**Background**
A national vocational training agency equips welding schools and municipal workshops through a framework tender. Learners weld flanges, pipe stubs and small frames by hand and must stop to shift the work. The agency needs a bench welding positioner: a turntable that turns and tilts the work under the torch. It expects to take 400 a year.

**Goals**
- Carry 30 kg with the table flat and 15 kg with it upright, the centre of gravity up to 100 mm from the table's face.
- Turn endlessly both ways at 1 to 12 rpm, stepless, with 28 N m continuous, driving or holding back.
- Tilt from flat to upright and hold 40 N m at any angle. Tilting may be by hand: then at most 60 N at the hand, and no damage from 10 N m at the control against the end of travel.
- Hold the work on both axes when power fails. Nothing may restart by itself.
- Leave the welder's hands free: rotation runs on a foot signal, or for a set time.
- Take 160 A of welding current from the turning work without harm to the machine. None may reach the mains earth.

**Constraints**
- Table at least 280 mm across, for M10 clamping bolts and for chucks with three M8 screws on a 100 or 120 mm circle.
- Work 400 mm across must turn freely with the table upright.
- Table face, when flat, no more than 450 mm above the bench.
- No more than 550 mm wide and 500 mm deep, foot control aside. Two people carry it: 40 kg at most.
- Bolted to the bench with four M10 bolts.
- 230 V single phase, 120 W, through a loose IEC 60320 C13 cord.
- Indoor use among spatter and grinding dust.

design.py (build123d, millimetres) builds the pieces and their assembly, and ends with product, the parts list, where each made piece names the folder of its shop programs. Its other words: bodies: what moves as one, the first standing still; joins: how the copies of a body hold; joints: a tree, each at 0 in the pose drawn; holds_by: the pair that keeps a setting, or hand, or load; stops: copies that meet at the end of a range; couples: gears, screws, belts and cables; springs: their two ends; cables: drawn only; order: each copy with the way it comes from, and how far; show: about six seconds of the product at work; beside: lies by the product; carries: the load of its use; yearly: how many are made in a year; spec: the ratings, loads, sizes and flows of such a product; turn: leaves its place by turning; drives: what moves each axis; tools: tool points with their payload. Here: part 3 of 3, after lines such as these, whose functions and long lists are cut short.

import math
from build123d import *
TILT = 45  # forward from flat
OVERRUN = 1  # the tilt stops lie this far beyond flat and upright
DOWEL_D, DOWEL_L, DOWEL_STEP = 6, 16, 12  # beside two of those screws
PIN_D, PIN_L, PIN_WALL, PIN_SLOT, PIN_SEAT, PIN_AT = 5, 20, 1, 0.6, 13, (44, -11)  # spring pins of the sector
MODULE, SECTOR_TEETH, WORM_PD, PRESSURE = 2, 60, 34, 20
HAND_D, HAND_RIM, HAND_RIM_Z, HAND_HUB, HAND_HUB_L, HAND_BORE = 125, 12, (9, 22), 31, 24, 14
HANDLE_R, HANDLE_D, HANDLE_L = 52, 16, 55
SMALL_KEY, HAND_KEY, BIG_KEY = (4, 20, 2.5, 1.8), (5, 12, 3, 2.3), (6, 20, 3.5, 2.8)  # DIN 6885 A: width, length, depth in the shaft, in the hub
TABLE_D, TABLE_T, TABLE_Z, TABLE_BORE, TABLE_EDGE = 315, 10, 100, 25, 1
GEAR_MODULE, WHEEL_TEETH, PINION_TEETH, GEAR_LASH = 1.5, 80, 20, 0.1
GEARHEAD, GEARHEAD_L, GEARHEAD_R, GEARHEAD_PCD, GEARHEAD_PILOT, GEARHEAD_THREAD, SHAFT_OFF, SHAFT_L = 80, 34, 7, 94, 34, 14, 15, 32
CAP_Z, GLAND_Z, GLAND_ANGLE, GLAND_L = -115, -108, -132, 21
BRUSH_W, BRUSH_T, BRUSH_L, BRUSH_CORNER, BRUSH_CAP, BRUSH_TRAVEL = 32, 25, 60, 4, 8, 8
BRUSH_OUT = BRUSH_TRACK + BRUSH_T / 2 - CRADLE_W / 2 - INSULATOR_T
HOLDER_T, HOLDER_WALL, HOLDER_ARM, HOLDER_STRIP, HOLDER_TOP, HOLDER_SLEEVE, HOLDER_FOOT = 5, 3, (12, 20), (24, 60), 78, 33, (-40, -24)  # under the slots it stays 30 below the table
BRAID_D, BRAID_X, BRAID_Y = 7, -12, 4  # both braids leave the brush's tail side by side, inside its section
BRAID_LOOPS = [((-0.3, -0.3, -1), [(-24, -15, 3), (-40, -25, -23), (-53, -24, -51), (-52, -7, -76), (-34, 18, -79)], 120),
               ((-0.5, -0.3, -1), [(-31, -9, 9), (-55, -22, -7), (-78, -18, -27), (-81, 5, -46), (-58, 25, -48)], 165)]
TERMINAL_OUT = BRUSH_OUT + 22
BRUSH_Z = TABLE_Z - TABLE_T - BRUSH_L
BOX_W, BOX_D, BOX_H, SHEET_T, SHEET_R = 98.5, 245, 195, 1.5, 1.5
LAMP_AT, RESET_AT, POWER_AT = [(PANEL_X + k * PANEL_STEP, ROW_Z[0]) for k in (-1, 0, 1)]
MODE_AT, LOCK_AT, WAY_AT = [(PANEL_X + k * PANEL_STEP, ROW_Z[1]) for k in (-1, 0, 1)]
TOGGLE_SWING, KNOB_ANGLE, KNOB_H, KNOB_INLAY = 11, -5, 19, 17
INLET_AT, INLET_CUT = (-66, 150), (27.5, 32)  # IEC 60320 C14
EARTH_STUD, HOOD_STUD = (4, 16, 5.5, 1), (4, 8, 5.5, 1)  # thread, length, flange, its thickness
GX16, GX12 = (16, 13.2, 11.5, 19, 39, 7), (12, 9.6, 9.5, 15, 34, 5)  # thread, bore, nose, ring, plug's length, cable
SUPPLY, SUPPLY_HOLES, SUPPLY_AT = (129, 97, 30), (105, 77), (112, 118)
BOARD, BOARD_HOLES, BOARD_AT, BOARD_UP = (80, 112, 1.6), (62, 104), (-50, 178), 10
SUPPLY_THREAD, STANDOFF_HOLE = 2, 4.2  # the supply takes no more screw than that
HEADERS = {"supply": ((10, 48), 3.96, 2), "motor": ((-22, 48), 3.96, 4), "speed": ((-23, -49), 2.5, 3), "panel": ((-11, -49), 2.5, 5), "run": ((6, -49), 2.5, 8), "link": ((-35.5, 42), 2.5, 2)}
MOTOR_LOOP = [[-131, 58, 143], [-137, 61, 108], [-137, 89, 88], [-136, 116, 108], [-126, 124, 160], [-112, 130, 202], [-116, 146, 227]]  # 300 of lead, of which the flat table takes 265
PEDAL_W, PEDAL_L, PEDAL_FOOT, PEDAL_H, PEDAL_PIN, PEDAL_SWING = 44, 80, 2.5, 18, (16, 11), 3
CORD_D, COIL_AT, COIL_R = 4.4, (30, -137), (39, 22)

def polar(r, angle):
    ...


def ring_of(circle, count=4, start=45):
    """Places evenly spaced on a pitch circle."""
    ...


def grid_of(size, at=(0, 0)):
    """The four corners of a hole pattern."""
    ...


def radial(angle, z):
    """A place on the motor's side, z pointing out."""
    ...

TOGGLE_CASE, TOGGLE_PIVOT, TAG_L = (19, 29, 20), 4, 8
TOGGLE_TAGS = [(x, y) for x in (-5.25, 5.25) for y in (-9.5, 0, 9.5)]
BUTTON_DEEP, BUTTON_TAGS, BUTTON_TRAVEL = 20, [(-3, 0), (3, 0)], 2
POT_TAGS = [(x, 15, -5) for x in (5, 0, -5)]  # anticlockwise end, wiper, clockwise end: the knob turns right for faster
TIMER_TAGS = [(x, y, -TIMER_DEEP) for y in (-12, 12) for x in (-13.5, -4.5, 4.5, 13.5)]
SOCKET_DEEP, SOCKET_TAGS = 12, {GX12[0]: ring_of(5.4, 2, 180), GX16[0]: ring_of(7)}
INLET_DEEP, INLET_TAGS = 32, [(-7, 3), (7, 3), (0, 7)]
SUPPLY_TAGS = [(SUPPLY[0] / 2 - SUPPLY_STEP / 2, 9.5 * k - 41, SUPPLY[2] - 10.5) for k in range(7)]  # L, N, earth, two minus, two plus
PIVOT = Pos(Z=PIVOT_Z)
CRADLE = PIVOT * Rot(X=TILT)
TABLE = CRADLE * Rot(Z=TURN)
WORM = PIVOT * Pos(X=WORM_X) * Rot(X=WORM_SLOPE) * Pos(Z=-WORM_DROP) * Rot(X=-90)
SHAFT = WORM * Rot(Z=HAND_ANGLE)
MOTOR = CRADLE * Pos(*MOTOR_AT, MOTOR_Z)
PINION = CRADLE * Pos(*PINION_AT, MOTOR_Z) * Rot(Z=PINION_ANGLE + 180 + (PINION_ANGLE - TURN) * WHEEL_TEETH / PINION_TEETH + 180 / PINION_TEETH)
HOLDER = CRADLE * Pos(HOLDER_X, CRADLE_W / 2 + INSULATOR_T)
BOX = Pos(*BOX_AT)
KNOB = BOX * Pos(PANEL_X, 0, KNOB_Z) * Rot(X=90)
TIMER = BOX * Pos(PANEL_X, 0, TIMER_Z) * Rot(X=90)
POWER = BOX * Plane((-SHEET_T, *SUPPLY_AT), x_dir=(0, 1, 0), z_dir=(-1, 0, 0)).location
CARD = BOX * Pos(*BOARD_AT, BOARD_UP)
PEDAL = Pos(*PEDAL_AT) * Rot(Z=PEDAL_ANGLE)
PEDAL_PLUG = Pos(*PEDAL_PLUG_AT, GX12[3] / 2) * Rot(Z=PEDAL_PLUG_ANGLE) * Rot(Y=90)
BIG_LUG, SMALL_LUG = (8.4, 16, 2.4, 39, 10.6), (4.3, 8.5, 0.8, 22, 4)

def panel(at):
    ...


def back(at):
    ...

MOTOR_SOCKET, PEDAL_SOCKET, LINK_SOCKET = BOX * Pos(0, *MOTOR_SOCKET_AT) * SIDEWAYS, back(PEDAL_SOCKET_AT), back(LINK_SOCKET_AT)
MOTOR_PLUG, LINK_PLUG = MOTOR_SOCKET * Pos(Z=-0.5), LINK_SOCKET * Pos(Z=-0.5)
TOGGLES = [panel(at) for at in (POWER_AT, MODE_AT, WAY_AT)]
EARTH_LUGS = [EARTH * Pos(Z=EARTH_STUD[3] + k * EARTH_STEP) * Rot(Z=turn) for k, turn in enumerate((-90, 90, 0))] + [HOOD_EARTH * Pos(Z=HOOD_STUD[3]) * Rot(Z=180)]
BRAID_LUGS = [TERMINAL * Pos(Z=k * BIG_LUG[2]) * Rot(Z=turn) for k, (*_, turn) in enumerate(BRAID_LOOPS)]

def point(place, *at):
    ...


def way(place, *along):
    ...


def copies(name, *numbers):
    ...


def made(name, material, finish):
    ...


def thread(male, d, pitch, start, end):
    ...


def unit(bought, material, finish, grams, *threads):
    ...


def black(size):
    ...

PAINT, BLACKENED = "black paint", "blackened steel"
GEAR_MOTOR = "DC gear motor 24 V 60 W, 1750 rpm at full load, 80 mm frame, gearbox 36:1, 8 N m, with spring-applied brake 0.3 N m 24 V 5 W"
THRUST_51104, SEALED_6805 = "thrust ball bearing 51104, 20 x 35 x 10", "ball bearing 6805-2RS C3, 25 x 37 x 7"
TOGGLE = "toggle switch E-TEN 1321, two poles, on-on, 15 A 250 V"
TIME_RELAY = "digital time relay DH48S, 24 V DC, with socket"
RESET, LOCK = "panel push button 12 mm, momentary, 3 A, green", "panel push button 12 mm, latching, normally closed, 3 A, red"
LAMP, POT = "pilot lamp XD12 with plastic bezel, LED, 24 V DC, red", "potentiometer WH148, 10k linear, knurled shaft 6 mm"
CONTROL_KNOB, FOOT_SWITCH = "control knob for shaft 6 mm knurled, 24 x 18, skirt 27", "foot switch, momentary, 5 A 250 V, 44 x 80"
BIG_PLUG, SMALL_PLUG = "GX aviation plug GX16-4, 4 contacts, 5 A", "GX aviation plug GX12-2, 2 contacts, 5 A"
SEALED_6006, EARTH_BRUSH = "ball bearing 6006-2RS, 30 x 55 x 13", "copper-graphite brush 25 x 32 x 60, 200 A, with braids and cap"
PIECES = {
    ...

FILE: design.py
    **made("Box spacer", "acetal (POM)", "black plastic"), **made("Control box", "steel DC01", PAINT), **made("Box hood", "steel DC01", PAINT),
    **made("Speed board", "FR4", "green plastic"),
    **{name: black("M6x12") for name in ("Housing screw", "Handwheel screw", "Boss screw", "Table screw")},
    "Spacer screw": black("M6x16"), "Box screw": black("M6x16"), "Plate screw": black("M6x20"), "Holder screw": black("M6x25"), "Stop screw": black("M8x8"),
    **{name: black("M8x20") for name in ("Frame screw", "Dial screw", "Spindle screw", "Terminal screw")},
    **{name: unit("spring lock washer M8, DIN 127 B, 8.1 x 14.8 x 2", "spring steel", BLACKENED, 1.6) for name in ("Frame lock washer", "Dial lock washer", "Spindle lock washer", "Terminal lock washer")},
    **{name: unit("spring lock washer M6, DIN 127 B, 6.1 x 11.8 x 1.6", "spring steel", BLACKENED, 0.9) for name in ("Handwheel lock washer", "Holder lock washer")},
    "Pivot shim": unit("shim ring 25 x 35 x 0.5, steel, DIN 988", "steel", "bright steel", 1.8),
    **{name: {"bought": "ISO7089 M8"} for name in ("Frame washer", "Terminal washer")}, **{name: {"bought": "ISO7089 M6"} for name in ("Spacer washer", "Box washer")},
    "Stub screw": {"bought": "ISO7380 M6x16"}, "Retainer screw": {"bought": "ISO7380 M6x12"}, "Sector screw": black("M8x25"), "Motor screw": black("M5x16"),
    "Sector pin": unit(f"slotted spring pin ISO 8752 {PIN_D} x {PIN_L}, heavy duty, 17.54 kN", "spring steel", "oiled spring steel", 1.82), "Plate dowel": {"bought": f"ISO2338 {DOWEL_D}x{DOWEL_L}"},
    "Hood screw": {"bought": "ISO7045 M4x6"}, "Supply screw": {"bought": "ISO7045 M3x4"}, "Supply washer": {"bought": "ISO7089 M3"}, "Board screw": {"bought": "ISO7045 M3x6"},
    "Clinch nut": {"bought": "CLINCH M4"}, "Holder nut": {"bought": "CLINCH M6"}, "Board standoff": {"bought": f"STANDOFF M3x{BOARD_UP}"}, "Earth nut": {"bought": "ISO4032 M4"},
    **{name: unit(f"weld stud M4 x {size[1]}, ISO 13918 PT, steel 4.8, copper plated", "mild steel S235", "copper plated steel", grams, thread(True, 4, 0.7, (0, 0, 2), (0, 0, size[1])))
       for name, size, grams in (("Earth stud", EARTH_STUD, 1.4), ("Hood stud", HOOD_STUD, 0.7))},
    **{name: unit("heavy washer DIN 6340 M6, 6.4 x 17 x 3, hardened", "steel C45", BLACKENED, 4.6) for name in ("Handwheel washer", "Holder washer")},
    "Spindle washer": unit("heavy washer DIN 6340 M8, 8.4 x 23 x 4, hardened", "steel C45", BLACKENED, 11.3),
    **{name: unit(f"parallel key DIN6885 A {key[0]} x {key[0]} x {key[1]}, steel C45", "steel C45", "bright steel", grams)
       for name, key, grams in (("Pinion key", SMALL_KEY, 2.4), ("Handwheel key", HAND_KEY, 2.1), ("Worm brake key", HAND_KEY, 2.1), ("Wheel key", BIG_KEY, 5.3))},
    "Worm brake lining": unit("moulded brake lining ring 28 x 36 x 3, friction 0.35", "phenolic", "dark grey plastic", 2.4),
    "Worm brake spring": unit("compression spring, wire 3, outside 27, free length 51, 5 coils, 12 N/mm", "spring steel", "oiled spring steel", 29),
    "Circlip": unit("shaft circlip DIN 471 30 x 1.5, groove 28.6 x 1.6", "spring steel", "blackened spring steel", 3.2) | {"flexible": True},
    "Pivot bush": unit("flanged plain bush 25 x 28 x 16.5, flange 35, plastic", "filled pa6 with solid lubricant", "dark grey plastic", 3.7),
    "Insulating bush": unit("insulating shoulder washer M6, 8 x 7, flange 17 x 2", "phenolic laminate", "#8a5a20 plastic", 0.7),
    "Bolt sleeve": unit("insulating shoulder washer M10, 15 x 9.5, flange 24 x 3", "phenolic laminate", "#8a5a20 plastic", 2.2),
    "Worm bush": unit("sintered iron bush 20 x 26 x 20", "sintered steel, oil-soaked", "bright steel", 27),
    **{f"Thrust {name}": unit(THRUST_51104, "bearing steel 100Cr6", "bright steel", grams) for name, grams in (("housing washer", 14.4), ("balls", 9.8), ("shaft washer", 14.8))},
    "Top bearing outer ring": unit(SEALED_6006, "bearing steel 100Cr6", "steel", 80), "Top bearing inner ring": unit(SEALED_6006, "bearing steel 100Cr6", "steel", 36),
    "Low bearing outer ring": {"bought": "BEARING 6004"}, "Low bearing inner ring": {"bought": "BEARING 6004"},
    "Pinion bearing outer ring": unit(SEALED_6805, "bearing steel 100Cr6", "steel", 14), "Pinion bearing inner ring": unit(SEALED_6805, "bearing steel 100Cr6", "steel", 8),
    "Handwheel": unit("three-spoke handwheel 125 mm, bore 14 with keyway", "cast iron", "chrome", 620, thread(False, 8, 1.25, (HANDLE_R, 0, HAND_RIM_Z[1] + 0.5), (HANDLE_R, 0, HAND_RIM_Z[0] + 0.5))),
    "Crank handle": unit("machine handle 16 x 55 with M8 stud", "steel", "chrome", 85, thread(True, 8, 1.25, (0, 0, 0), (0, 0, -12))),
    "Gearhead": unit(GEAR_MOTOR, "aluminium", "dark grey paint", 850, *[thread(False, 5, 0.8, (*hole, 0), (*hole, -GEARHEAD_THREAD)) for hole in ring_of(GEARHEAD_PCD)]),
    "Gearhead shaft": unit(GEAR_MOTOR, "steel", "steel", 45), "Motor can": unit(GEAR_MOTOR, "steel", "#262626 paint", 1500), "Motor brake": unit(GEAR_MOTOR, "steel", "zinc steel", 110),
    "Motor end cap": unit(GEAR_MOTOR, "aluminium", "#b4b4b0 paint", 280), "Motor brush cap": unit(GEAR_MOTOR, "phenolic", "black plastic", 2), "Motor gland": unit(GEAR_MOTOR, "brass", "nickel", 16),
    "Brush holder": unit("brush holder 25 x 32 with M8 terminal, 200 A", "brass", "nickel", 550, thread(False, 8, 1.25, (0, TERMINAL_OUT, sum(HOLDER_FOOT) / 2), (0, TERMINAL_OUT - 16, sum(HOLDER_FOOT) / 2))),
    "Brush": unit(EARTH_BRUSH, "copper-graphite", "copper", 260), "Brush cap": unit(EARTH_BRUSH, "ceramic", "white plastic", 7),
    "Braid lug": unit("bare ring terminal 35 mm2, M8", "copper, tinned", "tin", 11), "Earth lug": unit("earth ring tongue terminal RNB 2-4", "copper, tinned", "tin", 0.8),
    "Toggle": unit(TOGGLE, "brass", "chrome", 24, thread(True, 12, 1, (0, 0, -1), (0, 0, 7))), "Toggle lever": unit(TOGGLE, "brass", "chrome", 5),
    "Toggle washer": unit("shim washer DIN 988 12 x 18 x 0.5", "steel", "chrome", 0.5), "Earth washer": unit("serrated star lock washer DIN 6798 A M4", "spring steel", "zinc steel", 0.1),
    "Panel nut": unit("thin panel nut M12x1, hexagon 14, 2 thick, brass", "brass", "chrome", 1.1, thread(False, 12, 1, (0, 0, 0), (0, 0, 2))),
    "Potentiometer nut": unit("thin panel nut M7x0.75, hexagon 10, 2 thick, brass", "brass", "nickel", 0.8, thread(False, 7, 0.75, (0, 0, 0), (0, 0, 2))),
    "Motor socket nut": unit("thin panel nut M16x1, hexagon 19, 2.5 thick, brass", "brass", "nickel", 2.3, thread(False, 16, 1, (0, 0, 0), (0, 0, 2.5))),
    **{name: unit(bought, "pa6", "black plastic", 5, thread(True, 12, 1, (0, 0, 0), (0, 0, -10))) for name, bought in (("Pilot lamp", LAMP), ("Reset switch", RESET), ("Lock switch", LOCK))},
    "Pilot lens": unit(LAMP, "pc", "#e8102e plastic", 0.6), "Reset button": unit(RESET, "pc", "#2f5a30 plastic", 0.6), "Lock button": unit(LOCK, "pc", "#e8102e plastic", 0.6),
    "Potentiometer": unit(POT, "zinc steel", "zinc steel", 8, thread(True, 7, 0.75, (0, 0, -1), (0, 0, 5))), "Potentiometer shaft": unit(POT, "aluminium", "aluminium", 1.3),
    "Speed knob": unit(CONTROL_KNOB, "phenolic", "black plastic", 7), "Knob inlay": unit(CONTROL_KNOB, "aluminium", "aluminium", 0.3),
    "Timer": unit(TIME_RELAY, "abs", "#a0a0a0 plastic", 170), "Timer display": unit(TIME_RELAY, "pc", "#8a2a34 plastic", 1), "Timer cover": unit(TIME_RELAY, "pc", "clear", 7),
    "Timer clip": unit("flush mounting clip for 48 x 48 instruments", "pa6", "light grey plastic", 8),
    "Power supply": unit("enclosed power supply 24 V 108 W, 4.5 A, 129 x 97 x 30", "aluminium", "aluminium", 340, *[thread(False, 3, 0.5, (*hole, 0), (*hole, SUPPLY_THREAD)) for hole in grid_of(SUPPLY_HOLES)]),
    "Mains inlet": unit("IEC appliance inlet C14, 10 A, with fuse T2A, snap-in, 1.5 mm panel", "pa6", "black plastic", 17),
    "Motor socket": unit("round panel socket GX16-4, nut in front, 4 pins, 5 A", "zinc alloy", "nickel", 12, thread(True, 16, 1, (0, 0, -1), (0, 0, GX16[2] - SHEET_T))),
    "Signal socket": unit("round panel socket GX12-2, nut in front, 2 pins, 5 A", "zinc alloy", "nickel", 7, thread(True, 12, 1, (0, 0, -1), (0, 0, GX12[2] - SHEET_T))),
    "Motor plug": unit(BIG_PLUG, "zinc alloy", "nickel", 21, thread(False, 16, 1, (0, 0, 4), (0, 0, GX16[2] - 1))), "Motor plug insert": unit(BIG_PLUG, "phenolic", "black plastic", 2),
    "Signal plug": unit(SMALL_PLUG, "zinc alloy", "nickel", 12, thread(False, 12, 1, (0, 0, 4), (0, 0, GX12[2] - 1))), "Signal plug insert": unit(SMALL_PLUG, "phenolic", "black plastic", 1),
    "Pedal base": unit(FOOT_SWITCH, "steel", "#2e2e2e paint", 90), "Pedal treadle": unit(FOOT_SWITCH, "steel", "#2e2e2e paint", 50), "Pedal screw": unit(FOOT_SWITCH, "steel", "zinc steel", 0.1),
}


def lead(place, x, y, z, along=(0, 0, -1), body="frame"):
    """A terminal, and the way in which its wire leaves."""
    return [body, point(place, x, y, z), way(place, *along)]


def toggle_tag(at, k):
    return lead(panel(at), *TOGGLE_TAGS[k], -SHEET_T - TOGGLE_CASE[2] - TAG_L)


def button_tag(at, k):
    return lead(panel(at), *BUTTON_TAGS[k], -BUTTON_DEEP - 6)


def socket_tag(place, k, size=GX12):
    return lead(place, *SOCKET_TAGS[size[0]][k], -SOCKET_DEEP)


def inlet_tag(k):
    return lead(back(INLET_AT), *INLET_TAGS[k], -INLET_DEEP)


def timer_tag(number):
    return lead(TIMER, *TIMER_TAGS[number - 1])


def supply_tag(k):
    return lead(POWER, *SUPPLY_TAGS[k], (0, 0, 1))


def earth_tag(k):
    return lead(EARTH_LUGS[k], SMALL_LUG[3] - SMALL_LUG[1] / 2, 0, SMALL_LUG[4] / 2, (1, 0, 0.4))


def header_pin(name, k):
    (x, y), pitch, _ = HEADERS[name]
    return lead(CARD, x + k * pitch, y, BOARD[2], (0, 0, 1))


def wire(d, colour, start, end, *via):
    """Inside the box, from one terminal to another by way of points in the box's frame."""
    through = [start, *[["frame", point(BOX, *at)] for at in via], [*end[:2], [-v for v in end[2]]]]
    return {"d": d, "finish": f"{colour} plastic", "through": through}


def coil():
    """The pedal's cord lies in a flat spiral, and its end crosses the turns."""
    turns = [(COIL_R[0] - (COIL_R[0] - COIL_R[1]) * k / 23, 45 * k - 45, CORD_D * (1 + max(0, k - 21)) / 2) for k in range(24)]
    return [["frame", point(Pos(*COIL_AT), *polar(r, angle), z)] for r, angle, z in turns]


def put(names, along, travel):
    return {"put": [names] if isinstance(names, str) else names, "from": list(along), "travel": travel}


def group(name, *steps):
    return {"group": name, "steps": list(steps)}


def first(*names):
    return {"put": list(names)}


def hinge(name, on, place, axis=(0, 0, 1), **more):
    return {"name": name, "type": "hinge", "on": on, "moves": name, "at": point(place, 0, 0, 0), "axis": way(place, *axis)} | more


def timed_run(to):
    return [*[{"move": {"reset button": at}, "seconds": 0.1} for at in (BUTTON_TRAVEL, 0)], {"move": {"turn": to}, "seconds": 1.3, "steady": True}]


FOUR = (1, 2, 3, 4)
FLAT, UPRIGHT = -TILT - OVERRUN, 90 - TILT + OVERRUN
EAST, WEST, FRONT, REAR, ABOVE, BELOW = (1, 0, 0), (-1, 0, 0), (0, -1, 0), (0, 1, 0), (0, 0, 1), (0, 0, -1)
FACE, UNDER, BEHIND = way(CRADLE, 0, 0, 1), way(CRADLE, 0, 0, -1), way(CRADLE, 0, 1, 0)
WORM_OUT, WORM_IN = way(WORM, 0, 0, 1), way(WORM, 0, 0, -1)
MOTOR_PARTS = ["Gearhead-1", "Motor can-1", "Motor end cap-1", "Motor brake-1", *copies("Motor brush cap", 1, 2), "Motor gland-1"]
PEDAL_PARTS = ["Pedal base-1", "Pedal treadle-1", *copies("Pedal screw", 1, 2)]
CRADLE_LUGS = copies("Screw lug", 1, 2) + copies("Dowel lug", 1, 2)
THRUST_PARTS = [[f"Thrust {name}-{n}" for name in ("shaft washer", "balls", "housing washer")] for n in (1, 2)]
HOLDER_FIXINGS = ("Insulating bush", "Holder washer", "Holder lock washer", "Holder screw")
SWITCHES = ("power switch", "mode switch", "direction switch")

product = {
    "name": "Welding positioner, 30 kg",
    "yearly": 400,
    "pieces": PIECES,
    "bodies": {
        "frame": [],
        "tilt": ["Cradle channel-1", "Left end plate-1", "Right end plate-1", *CRADLE_LUGS, "Right stub-1", "Left stub-1", *copies("Stub screw", *range(1, 9)), "Dial-1", "Pivot disc-1",
                 *[copy for name in ("Pivot shim", "Dial lock washer", "Dial screw", "Sector pin", "Sector screw", "Stop screw", "Plate dowel", "Holder nut", *HOLDER_FIXINGS, "Braid lug") for copy in copies(name, 1, 2)],
                 *[copy for name in ("Plate screw", "Boss screw", "Retainer screw", "Motor screw") for copy in copies(name, *FOUR)],
                 "Worm sector-1", "Motor plate-1", "Bearing boss-1", "Bearing retainer-1", "Top bearing outer ring-1", "Low bearing outer ring-1", "Pinion bearing outer ring-1",
                 *MOTOR_PARTS, "Insulator-1", "Brush holder-1", "Brush spring-1", "Terminal washer-1", "Terminal lock washer-1", "Terminal screw-1"],
        "turn": ["Table-1", *copies("Table screw", *FOUR), "Spindle-1", "Top bearing inner ring-1", "Low bearing inner ring-1", "Circlip-1", "Wheel key-1", "Gear wheel-1", "Spindle washer-1", "Spindle lock washer-1", "Spindle screw-1"],
        "pinion": ["Gearhead shaft-1", "Pinion key-1", "Pinion-1", "Pinion bearing inner ring-1"],
        "handwheel": ["Worm shaft-1", "Worm brake key-1", "Worm brake lining-1", "Worm brake disc-1", "Worm brake spring-1", "Handwheel key-1", "Handwheel-1", "Crank handle-1", "Handwheel washer-1", "Handwheel lock washer-1", "Handwheel screw-1",
                      *copies("Thrust balls", 1, 2), *copies("Thrust shaft washer", 1, 2)],
        "brush": ["Brush-1", "Brush cap-1"],
        "speed knob": ["Potentiometer shaft-1", "Speed knob-1", "Knob inlay-1"],
        **{name: [f"Toggle lever-{n}"] for n, name in enumerate(SWITCHES, 1)},
        "reset button": ["Reset button-1"], "lock button": ["Lock button-1"], "pedal": ["Pedal treadle-1"],
    },

    # The welds are MAG fillets, but for the two studs, which are shot on; all are laid before the powder coat.
    # Cut edges are broken 0.2 to 0.5 before the coat: chamfered in the program or tumbled, and brushed on the feet, the rating plate, the control box and its hood, which the tumbler can't take.
    # The M5 to M8 screws that have no lock washer and run in metal, and the crank handle, are set with medium threadlocker.
    "joins": [
        *[[f"Foot pad-{n}", f"Foot-{(n + 1) // 2}", "glue"] for n in FOUR], *[[f"Bolt sleeve-{n}", f"Foot pad-{n}", "press"] for n in FOUR], ["Right upright-1", "Foot-1", "weld"], ["Left upright-1", "Foot-2", "weld"], ["Stop lug-1", "Left upright-1", "weld"],
        *[[part, "Cradle channel-1", "weld"] for part in ("Left end plate-1", "Right end plate-1", *CRADLE_LUGS)], ["Rating plate-1", "Right upright-1", "glue"], ["Worm brake lining-1", "Worm brake disc-1", "glue"],
        *[[f"{part}-{n}", f"{seat}-{n}", "press"] for part, seat in (("Pivot bush", "Pivot housing"), ("Worm bush", "Worm block"), ("Plate dowel", "Dowel lug")) for n in (1, 2)],
        *[[pin, seat, "press"] for pin in copies("Sector pin", 1, 2) for seat in ("Right end plate-1", "Worm sector-1")],
        *[[nut, "Cradle channel-1", "press"] for nut in copies("Holder nut", 1, 2)], ["Hood stud-1", "Box hood-1", "weld"],
        ["Top bearing inner ring-1", "Spindle-1", "press"], ["Low bearing inner ring-1", "Spindle-1", "press"],
        ["Pinion bearing inner ring-1", "Pinion-1", "press"], ["Pinion bearing outer ring-1", "Motor plate-1", "press"], *[[parts[0], "Worm shaft-1", "press"] for parts in THRUST_PARTS],
        *[[part, "Control box-1", "press"] for part in (*copies("Clinch nut", *FOUR), *copies("Board standoff", *FOUR))], ["Earth stud-1", "Control box-1", "weld"],
        ["Speed knob-1", "Potentiometer shaft-1", "press"], ["Pilot lens-1", "Pilot lamp-1", "press"], ["Mains inlet-1", "Control box-1", "snap"], ["Timer clip-1", "Timer-1", "clamp"],
    ],
    "joints": [
        hinge("tilt", "frame", PIVOT, EAST, range=[FLAT, UPRIGHT]),
        hinge("handwheel", "frame", WORM, range=[-UPRIGHT * SECTOR_TEETH, -FLAT * SECTOR_TEETH]),
        hinge("turn", "tilt", TABLE),
        hinge("pinion", "tilt", PINION),
        # As it wears, the brush also rises 8 mm beyond this range
        {"name": "brush", "type": "slide", "on": "tilt", "moves": "brush", "at": point(HOLDER, 0, BRUSH_OUT, BRUSH_Z), "axis": FACE, "range": [-BRUSH_TRAVEL, 0]},
        # The friction, detents and return springs of the controls lie inside the bought units
        hinge("speed knob", "frame", KNOB, range=[-150, 150], holds_by=["Potentiometer shaft-1", "Potentiometer-1"]),
        *[hinge(name, "frame", TOGGLES[n] * Pos(Z=TOGGLE_PIVOT), EAST, range=[0, 2 * TOGGLE_SWING], holds_by=[f"Toggle lever-{n + 1}", f"Toggle-{n + 1}"]) for n, name in enumerate(SWITCHES)],
        *[{"name": f"{name.lower()} button", "type": "slide", "on": "frame", "moves": f"{name.lower()} button", "at": point(panel(at), 0, 0, 0), "axis": REAR, "range": [0, BUTTON_TRAVEL],
           "holds_by": [f"{name} button-1", f"{name} switch-1"]} for name, at in (("Reset", RESET_AT), ("Lock", LOCK_AT))],
        hinge("pedal", "frame", PEDAL * Pos(0, *PEDAL_PIN), EAST, range=[0, PEDAL_SWING], holds_by=["Pedal treadle-1", "Pedal base-1"]),
    ],
    "stops": [
        {"joint": "tilt", "at": FLAT, "between": ["Stop screw-2", "Stop lug-1"]}, {"joint": "tilt", "at": UPRIGHT, "between": ["Stop screw-1", "Stop lug-1"]},
        {"joint": "brush", "at": -BRUSH_TRAVEL, "between": ["Brush cap-1", "Brush holder-1"]}, {"joint": "brush", "at": 0, "between": ["Brush-1", "Table-1"]},
    ],
    "couples": [
        {"follows": "tilt", "drive": "handwheel", "ratio": -1 / SECTOR_TEETH, "between": ["Worm sector-1", "Worm shaft-1"]},
        {"follows": "pinion", "drive": "turn", "ratio": -WHEEL_TEETH / PINION_TEETH, "between": ["Pinion-1", "Gear wheel-1"]},
    ],
    "springs": [{"copy": "Brush spring-1", "from": ["tilt", point(HOLDER, 0, BRUSH_OUT, HOLDER_FOOT[1])], "to": ["brush", point(HOLDER, 0, BRUSH_OUT, BRUSH_Z - BRUSH_CAP)]}],
    # Rated: 8 N m at the gearhead's shaft, times 4, less the losses of the spur pair and the brush. Peak: at the board's limit of 4.3 A.
    # At rest and without power the motor's brake holds 0.3 N m x 144 = 43 N m. While the table runs, the board's bridge holds a falling load back with the same 4.3 A.
    "drives": [{"joint": "turn", "by": ["Gearhead-1", "Gearhead shaft-1"], "rated": 28, "peak": 32, "speed": 72, "brake": True}],
    "tools": [{"on": "Table-1", "at": point(TABLE, 0, 0, TABLE_Z), "payload_kg": 30}],
    "carries": [{"on": ["Table-1"], "newtons": 300}],
    "beside": [*PEDAL_PARTS, "Signal plug-1", "Signal plug insert-1"],
    # Mains, 230 V 1 A: inlet with its 2 A fuse -> power switch (both poles; its spare tags are dead) -> power supply. The mains lead is a loose IEC cord
    # Earth: inlet -> stud in the box -> power supply, and a slack lead to the hood's stud. All mains lies in the box. The frame carries only 24 V and is insulated from the box
    # by the spacers, so that no welding current can reach the earth wire.
    # 24 V 4.5 A: power supply -> speed board, which feeds the pilot lamp and the run line.
    # Motor, 24 V 3.8 A, limited to 4.3 A either way: bridge, shunt and run relay on the board -> motor socket -> lead to the gland. At rest 2.2 ohms lie across the armature.
    # Brake, 24 V 0.21 A: run line on the board -> motor socket -> the same lead. It closes whenever the run line drops.
    # Run line, 24 V 0.4 A: lock button (the stop: pushed in, it cuts the drive and stays in) -> mode switch -> in FOOT the pedal socket; in AUTO the timer's closed contact 8-5 and
    # the board's holding relay. A second holding relay on the board lies behind the pedal: the reset button closes it, and it opens when the power or the lock button's line drops.
    # The run relay's second contact goes to the link socket, for a wire feeder. The potentiometer sets the speed, and the direction switch its sign (12 V, 1 mA).
    # Welding current, 200 A: table -> brush -> two sleeved copper braids -> terminal on the insulated holder, where the welder's return lead is fixed.
    "cables": [
        *[wire(2.2, colour, inlet_tag(k), toggle_tag(POWER_AT, 3 * k), (-58 + 6 * k, 120, 166), (-43 + 4 * k, 48, 156 - 3 * k)) for k, colour in enumerate(("brown", "blue"))],
        *[wire(2.2, colour, toggle_tag(POWER_AT, 3 * k + 1), supply_tag(k), (-41 + 4 * k, 46, 168 + 3 * k), (-44, 80, 178 + 4 * k), (-48, 150, 166 - 8 * k)) for k, colour in enumerate(("brown", "blue"))],
        wire(2.6, "green", inlet_tag(2), earth_tag(0), (-56, 197, 156), (-40, 207, 152), (-38, 228, 144)),
        wire(2.6, "green", earth_tag(1), supply_tag(2), (-40, 222, 77), (-48, 204, 88), (-52, 178, 128)),
        wire(2.6, "green", earth_tag(2), earth_tag(3), (-76, 214, 114), (-84, 170, 126), (-88, 132, 124), (-89, 122, 108), (-90, 134, 94), (-90, 170, 97)),
        *[wire(2.4, colour, supply_tag(tag), header_pin("supply", k), (-44 + 4 * k, 196, 88)) for k, (tag, colour) in enumerate(((6, "red"), (4, "black")))],
        *[wire(d, colour, header_pin("motor", k), socket_tag(MOTOR_SOCKET, k, GX16), (-66 + 4 * k, 214, 70), (-50 + 3 * k, 196 + 2 * k, 120), (-42, 202 + 3 * k, 160))
          for k, (d, colour) in enumerate(((2.2, "red"), (2.2, "black"), (1.6, "yellow"), (1.6, "grey")))],
        *[wire(1.4, colour, lead(KNOB, *POT_TAGS[k], (0, 0.5, -1)), header_pin("speed", k), (-63, 90, 87 - 3 * k), (-73 + 3 * k, 124, 50)) for k, colour in enumerate(("orange", "yellow", "white"))],
        *[wire(1.4, colour, button_tag(LAMP_AT, k), header_pin("panel", k), (-70 + 3 * k, 106, 110)) for k, colour in enumerate(("red", "black"))],
        *[wire(1.4, colour, timer_tag(number), header_pin("panel", k)) for k, number, colour in ((2, 7, "red"), (3, 2, "black"), (4, 5, "violet"))],
        wire(1.4, "red", header_pin("run", 0), button_tag(LOCK_AT, 0), (-46, 124, 56), (-53, 96, 96)),
        wire(1.4, "red", button_tag(LOCK_AT, 1), toggle_tag(MODE_AT, 1), (-62, 48, 124)),
        wire(1.4, "red", lead(panel(LOCK_AT), BUTTON_TAGS[1][0], -1.4, -BUTTON_DEEP - 6), header_pin("run", 7), (-44, 104, 78), (-27, 128, 44)),  # side by side with the last on one tag
        wire(1.4, "violet", toggle_tag(MODE_AT, 0), timer_tag(8), (-70, 90, 90), (-44, 118, 68)),
        wire(1.4, "white", toggle_tag(MODE_AT, 2), socket_tag(PEDAL_SOCKET, 0), (-74, 150, 96)),
        wire(1.4, "white", socket_tag(PEDAL_SOCKET, 1), header_pin("run", 1), (-44, 160, 58)),
        *[wire(1.4, "grey", button_tag(RESET_AT, k), header_pin("run", 2 + k), (-50 + 4 * k, 100, 116), (-40 + 3 * k, 126, 56)) for k in (0, 1)],
        *[wire(1.4, colour, toggle_tag(WAY_AT, k), header_pin("run", 4 + k), (-42 + 2 * k, 56, 104 + 4 * k), (-39 + 2 * k, 104, 70 - 3 * k), (-34 + 2.5 * k, 126, 44)) for k, colour in enumerate(("orange", "blue", "black"))],
        *[wire(1.4, "blue", header_pin("link", k), socket_tag(LINK_SOCKET, k)) for k in (0, 1)],
        {"d": 6.5, "finish": "black rubber", "through": [lead(MOTOR * radial(GLAND_ANGLE, GLAND_Z), 0, 0, GLAND_L - 3, ABOVE, "tilt"), *[["frame", at] for at in MOTOR_LOOP],
                                                         lead(MOTOR_PLUG, 0, 0, GX16[4] - 1)]},
        *[{"d": BRAID_D, "finish": "black fabric", "through": [lead(HOLDER, BRAID_X, BRUSH_OUT + k * BRAID_Y, BRUSH_Z, leaves, "brush"), *[["tilt", point(HOLDER, x, BRUSH_OUT + y, z)] for x, y, z in loop],
                                                               lead(at, BIG_LUG[3] - BIG_LUG[1] / 2 - 2, 0, BIG_LUG[4] / 2, WEST, "tilt")]} for k, at, (leaves, loop, _) in zip((-1, 1), BRAID_LUGS, BRAID_LOOPS)],
        {"d": CORD_D, "finish": "black rubber", "through": [lead(PEDAL, 0, PEDAL_L / 2 - 1, 8, REAR), *coil(), lead(PEDAL_PLUG, 0, 0, GX12[4] - 6)]},
    ],
    "order": [
        first("Foot-2"), put("Left upright-1", ABOVE, 20), put("Stop lug-1", EAST, 30), put(copies("Foot pad", 3, 4), BELOW, 10), put(copies("Bolt sleeve", 3, 4), ABOVE, 50),
        group("left pivot", first("Pivot housing-2"), put("Pivot bush-2", EAST, 25)), put("@left pivot", WEST, 40), put(copies("Housing screw", 5, 6, 7, 8), EAST, 20),
        put(copies("Tie rod", 1, 2), EAST, 20), put(copies("Frame washer", 7, 8), WEST, 30), put(copies("Frame lock washer", 7, 8), WEST, 30), put(copies("Frame screw", 7, 8), WEST, 45),
        group("box", first("Control box-1"), put("Earth stud-1", FRONT, 20), put(copies("Clinch nut", 1, 2), BELOW, 8), put(copies("Clinch nut", 3, 4), EAST, 8), put(copies("Board standoff", *FOUR), BELOW, 15),
              put(copies("Box spacer", *FOUR), EAST, 10), put(copies("Box washer", *FOUR), WEST, 10), put(copies("Box screw", *FOUR), WEST, 20),
              put("Speed board-1", ABOVE, 20), put(copies("Board screw", *FOUR), ABOVE, 10),
              *[put(f"Earth {part}-{n}", FRONT, 20) for n in (1, 2, 3) for part in ("lug", "washer", "nut")],
              put("Motor socket-1", WEST, 120), put("Motor socket nut-1", EAST, 15), put(copies("Signal socket", 1, 2), FRONT, 20), put(copies("Panel nut", 7, 8), REAR, 15), put("Mains inlet-1", REAR, 40),
              *[{"put": [f"Toggle-{n}", f"Toggle lever-{n}"], "path": [[0, 30, 0], [-100, 0, 0]]} for n in (1, 3, 2)], put(copies("Toggle washer", 1, 2, 3), FRONT, 30), put(copies("Panel nut", 1, 2, 3), FRONT, 30),
              put(["Pilot lamp-1", "Pilot lens-1", "Reset switch-1", "Reset button-1", "Lock switch-1", "Lock button-1"], FRONT, 35), put(copies("Panel nut", 4, 5, 6), REAR, 30),
              put(["Potentiometer-1", "Potentiometer shaft-1"], REAR, 20), put("Potentiometer nut-1", FRONT, 20), put(["Speed knob-1", "Knob inlay-1"], FRONT, 20),
              put(["Timer-1", "Timer display-1", "Timer cover-1"], FRONT, 110), {"put": ["Timer clip-1"], "path": [[0, 105, 0], [-20, 0, 10], [-70, 0, 0]]},
              put("Power supply-1", WEST, 100), put(copies("Supply washer", *FOUR), EAST, 10), put(copies("Supply screw", *FOUR), EAST, 10),
              group("hood", first("Box hood-1"), put("Hood stud-1", EAST, 15), *[put(f"Earth {part}-4", EAST, 15) for part in ("lug", "washer", "nut")]),
              put("@hood", (-1, 0, 1), 30), put(copies("Hood screw", 1, 2), ABOVE, 12), put(copies("Hood screw", 3, 4), WEST, 12)),
        put("@box", WEST, 30), put(copies("Spacer washer", *FOUR), EAST, 10), put(copies("Spacer screw", *FOUR), EAST, 25),
        group("cradle", first("Cradle channel-1"), put(copies("Holder nut", 1, 2), way(CRADLE, 0, -1, 0), 10), put(CRADLE_LUGS, UNDER, 15), put("Left end plate-1", WEST, 15), put("Right end plate-1", EAST, 15),
              put(copies("Plate dowel", 1, 2), UNDER, 15), put("Right stub-1", EAST, 15), put(copies("Stub screw", *FOUR), WEST, 250),
              put("Left stub-1", WEST, 15), put(copies("Stub screw", 5, 6, 7, 8), WEST, 25), put("Bearing boss-1", FACE, 15), put(copies("Boss screw", *FOUR), UNDER, 25),
              put(["Top bearing outer ring-1", "Top bearing inner ring-1"], FACE, 20), put("Bearing retainer-1", FACE, 10), put(copies("Retainer screw", *FOUR), FACE, 20),
              put("Spindle-1", FACE, 120), put("Circlip-1", UNDER, 110), put("Wheel key-1", way(TABLE, 1, 0, 0), 10), put("Gear wheel-1", UNDER, 55),
              group("base", first("Motor plate-1"), put(["Low bearing outer ring-1", "Low bearing inner ring-1"], FACE, 20),
                    group("pinion", first("Pinion-1"), put(["Pinion bearing outer ring-1", "Pinion bearing inner ring-1"], UNDER, 15)), put("@pinion", FACE, 15),
                    group("motor", first(*MOTOR_PARTS, "Gearhead shaft-1"), put("Pinion key-1", way(PINION, 1, 0, 0), 10)), put("@motor", UNDER, 55), put(copies("Motor screw", *FOUR), FACE, 25)),
              put("@base", UNDER, 55), put(copies("Plate screw", *FOUR), UNDER, 35),
              put("Spindle washer-1", UNDER, 15), put("Spindle lock washer-1", UNDER, 15), put("Spindle screw-1", UNDER, 30),
              put(copies("Stop screw", 1, 2), WEST, 25), put(copies("Sector pin", 1, 2), EAST, 15), put("Worm sector-1", EAST, 60), put(copies("Sector screw", 1, 2), EAST, 55),
              put("Pivot shim-1", EAST, 25), put("Pivot shim-2", WEST, 25)),
        put("@cradle", EAST, 30),
        group("right side", first("Foot-1"), put("Right upright-1", ABOVE, 20), put(copies("Foot pad", 1, 2), BELOW, 10), put(copies("Bolt sleeve", 1, 2), ABOVE, 50), put("Rating plate-1", EAST, 30),
              group("right pivot", first("Pivot housing-1"), put("Pivot bush-1", WEST, 25)), put("@right pivot", EAST, 40), put(copies("Housing screw", *FOUR), WEST, 20)),
        put("@right side", EAST, 50), put(copies("Frame washer", 1, 2), EAST, 30), put(copies("Frame lock washer", 1, 2), EAST, 30), put(copies("Frame screw", 1, 2), EAST, 45),
        group("worm", first("Worm shaft-1"), put(THRUST_PARTS[0], WORM_IN, 35), put(THRUST_PARTS[1], WORM_OUT, 110),
              group("front block", first("Worm block-1"), put("Worm bush-1", WORM_OUT, 30)), put("@front block", WORM_IN, 35),
              group("rear block", first("Worm block-2"), put("Worm bush-2", WORM_IN, 30)), put("@rear block", WORM_OUT, 110)),
        put("@worm", way(WORM, 0, 1, 0), 40), put(copies("Frame washer", 3, 4, 5, 6), EAST, 30), put(copies("Frame lock washer", 3, 4, 5, 6), EAST, 30), put(copies("Frame screw", 3, 4, 5, 6), EAST, 45),
        put("Worm brake key-1", way(SHAFT, 1, 0, 0), 10), group("worm brake", first("Worm brake disc-1"), put("Worm brake lining-1", WORM_IN, 10)), put("@worm brake", WORM_OUT, 80),
        put("Worm brake spring-1", WORM_OUT, 70),
        put("Handwheel key-1", way(SHAFT, 1, 0, 0), 10), put("Handwheel-1", WORM_OUT, 30), put("Handwheel washer-1", WORM_OUT, 10),
        put("Handwheel lock washer-1", WORM_OUT, 10), put("Handwheel screw-1", WORM_OUT, 20), put("Crank handle-1", WORM_OUT, 20),
        put("Dial-1", EAST, 10), put("Pivot disc-1", WEST, 10), *[put(name, side, 30) for n, side in ((1, EAST), (2, WEST)) for name in (f"Dial lock washer-{n}", f"Dial screw-{n}")],
        put("Table-1", FACE, 20), put(copies("Table screw", *FOUR), FACE, 25),
        group("brush gear", first("Brush holder-1"), put("Brush spring-1", FACE, 120), put(["Brush-1", "Brush cap-1"], FACE, 70),
              put("Braid lug-1", BEHIND, 10), put("Braid lug-2", BEHIND, 10), put("Terminal washer-1", BEHIND, 10), put("Terminal lock washer-1", BEHIND, 10), put("Terminal screw-1", BEHIND, 25)),
        put("Insulator-1", BEHIND, 10), put("@brush gear", BEHIND, 40), *[put(copies(name, 1, 2), BEHIND, 30) for name in HOLDER_FIXINGS],
        put(["Motor plug-1", "Motor plug insert-1"], EAST, 20), put(["Signal plug-2", "Signal plug insert-2"], REAR, 20),
        put(PEDAL_PARTS, ABOVE, 30), put(["Signal plug-1", "Signal plug insert-1"], ABOVE, 30),
    ],
    "show": [
        {"move": {"handwheel": TILT * SECTOR_TEETH}, "seconds": 1.2}, *timed_run(90),
        {"move": {"handwheel": (TILT - 90) * SECTOR_TEETH}, "seconds": 1.8}, *timed_run(180),
        {"move": {"handwheel": 0}, "seconds": 1},
    ],
    "spec": {
        "grams": 35000, "volts": 230, "watts": 120,
        "loads": [{"on": "Table-1", "newtons": 300, "way": UNDER}, {"on": "Table-1", "newtons": 150, "way": way(CRADLE, 0, -1, 0), "at": point(CRADLE, 0, 0, TABLE_Z + 100)},
                  {"joint": "tilt", "newton_metres": 40}, {"joint": "turn", "newton_metres": 28}, {"joint": "handwheel", "newton_metres": 10}],  # the last is a hand's full force on the crank, against a stop
        "work": [{"drive": "handwheel", "by": "hand", "out": "tilt", "travel": UPRIGHT - FLAT, "newtons": 40000}],
    },
}
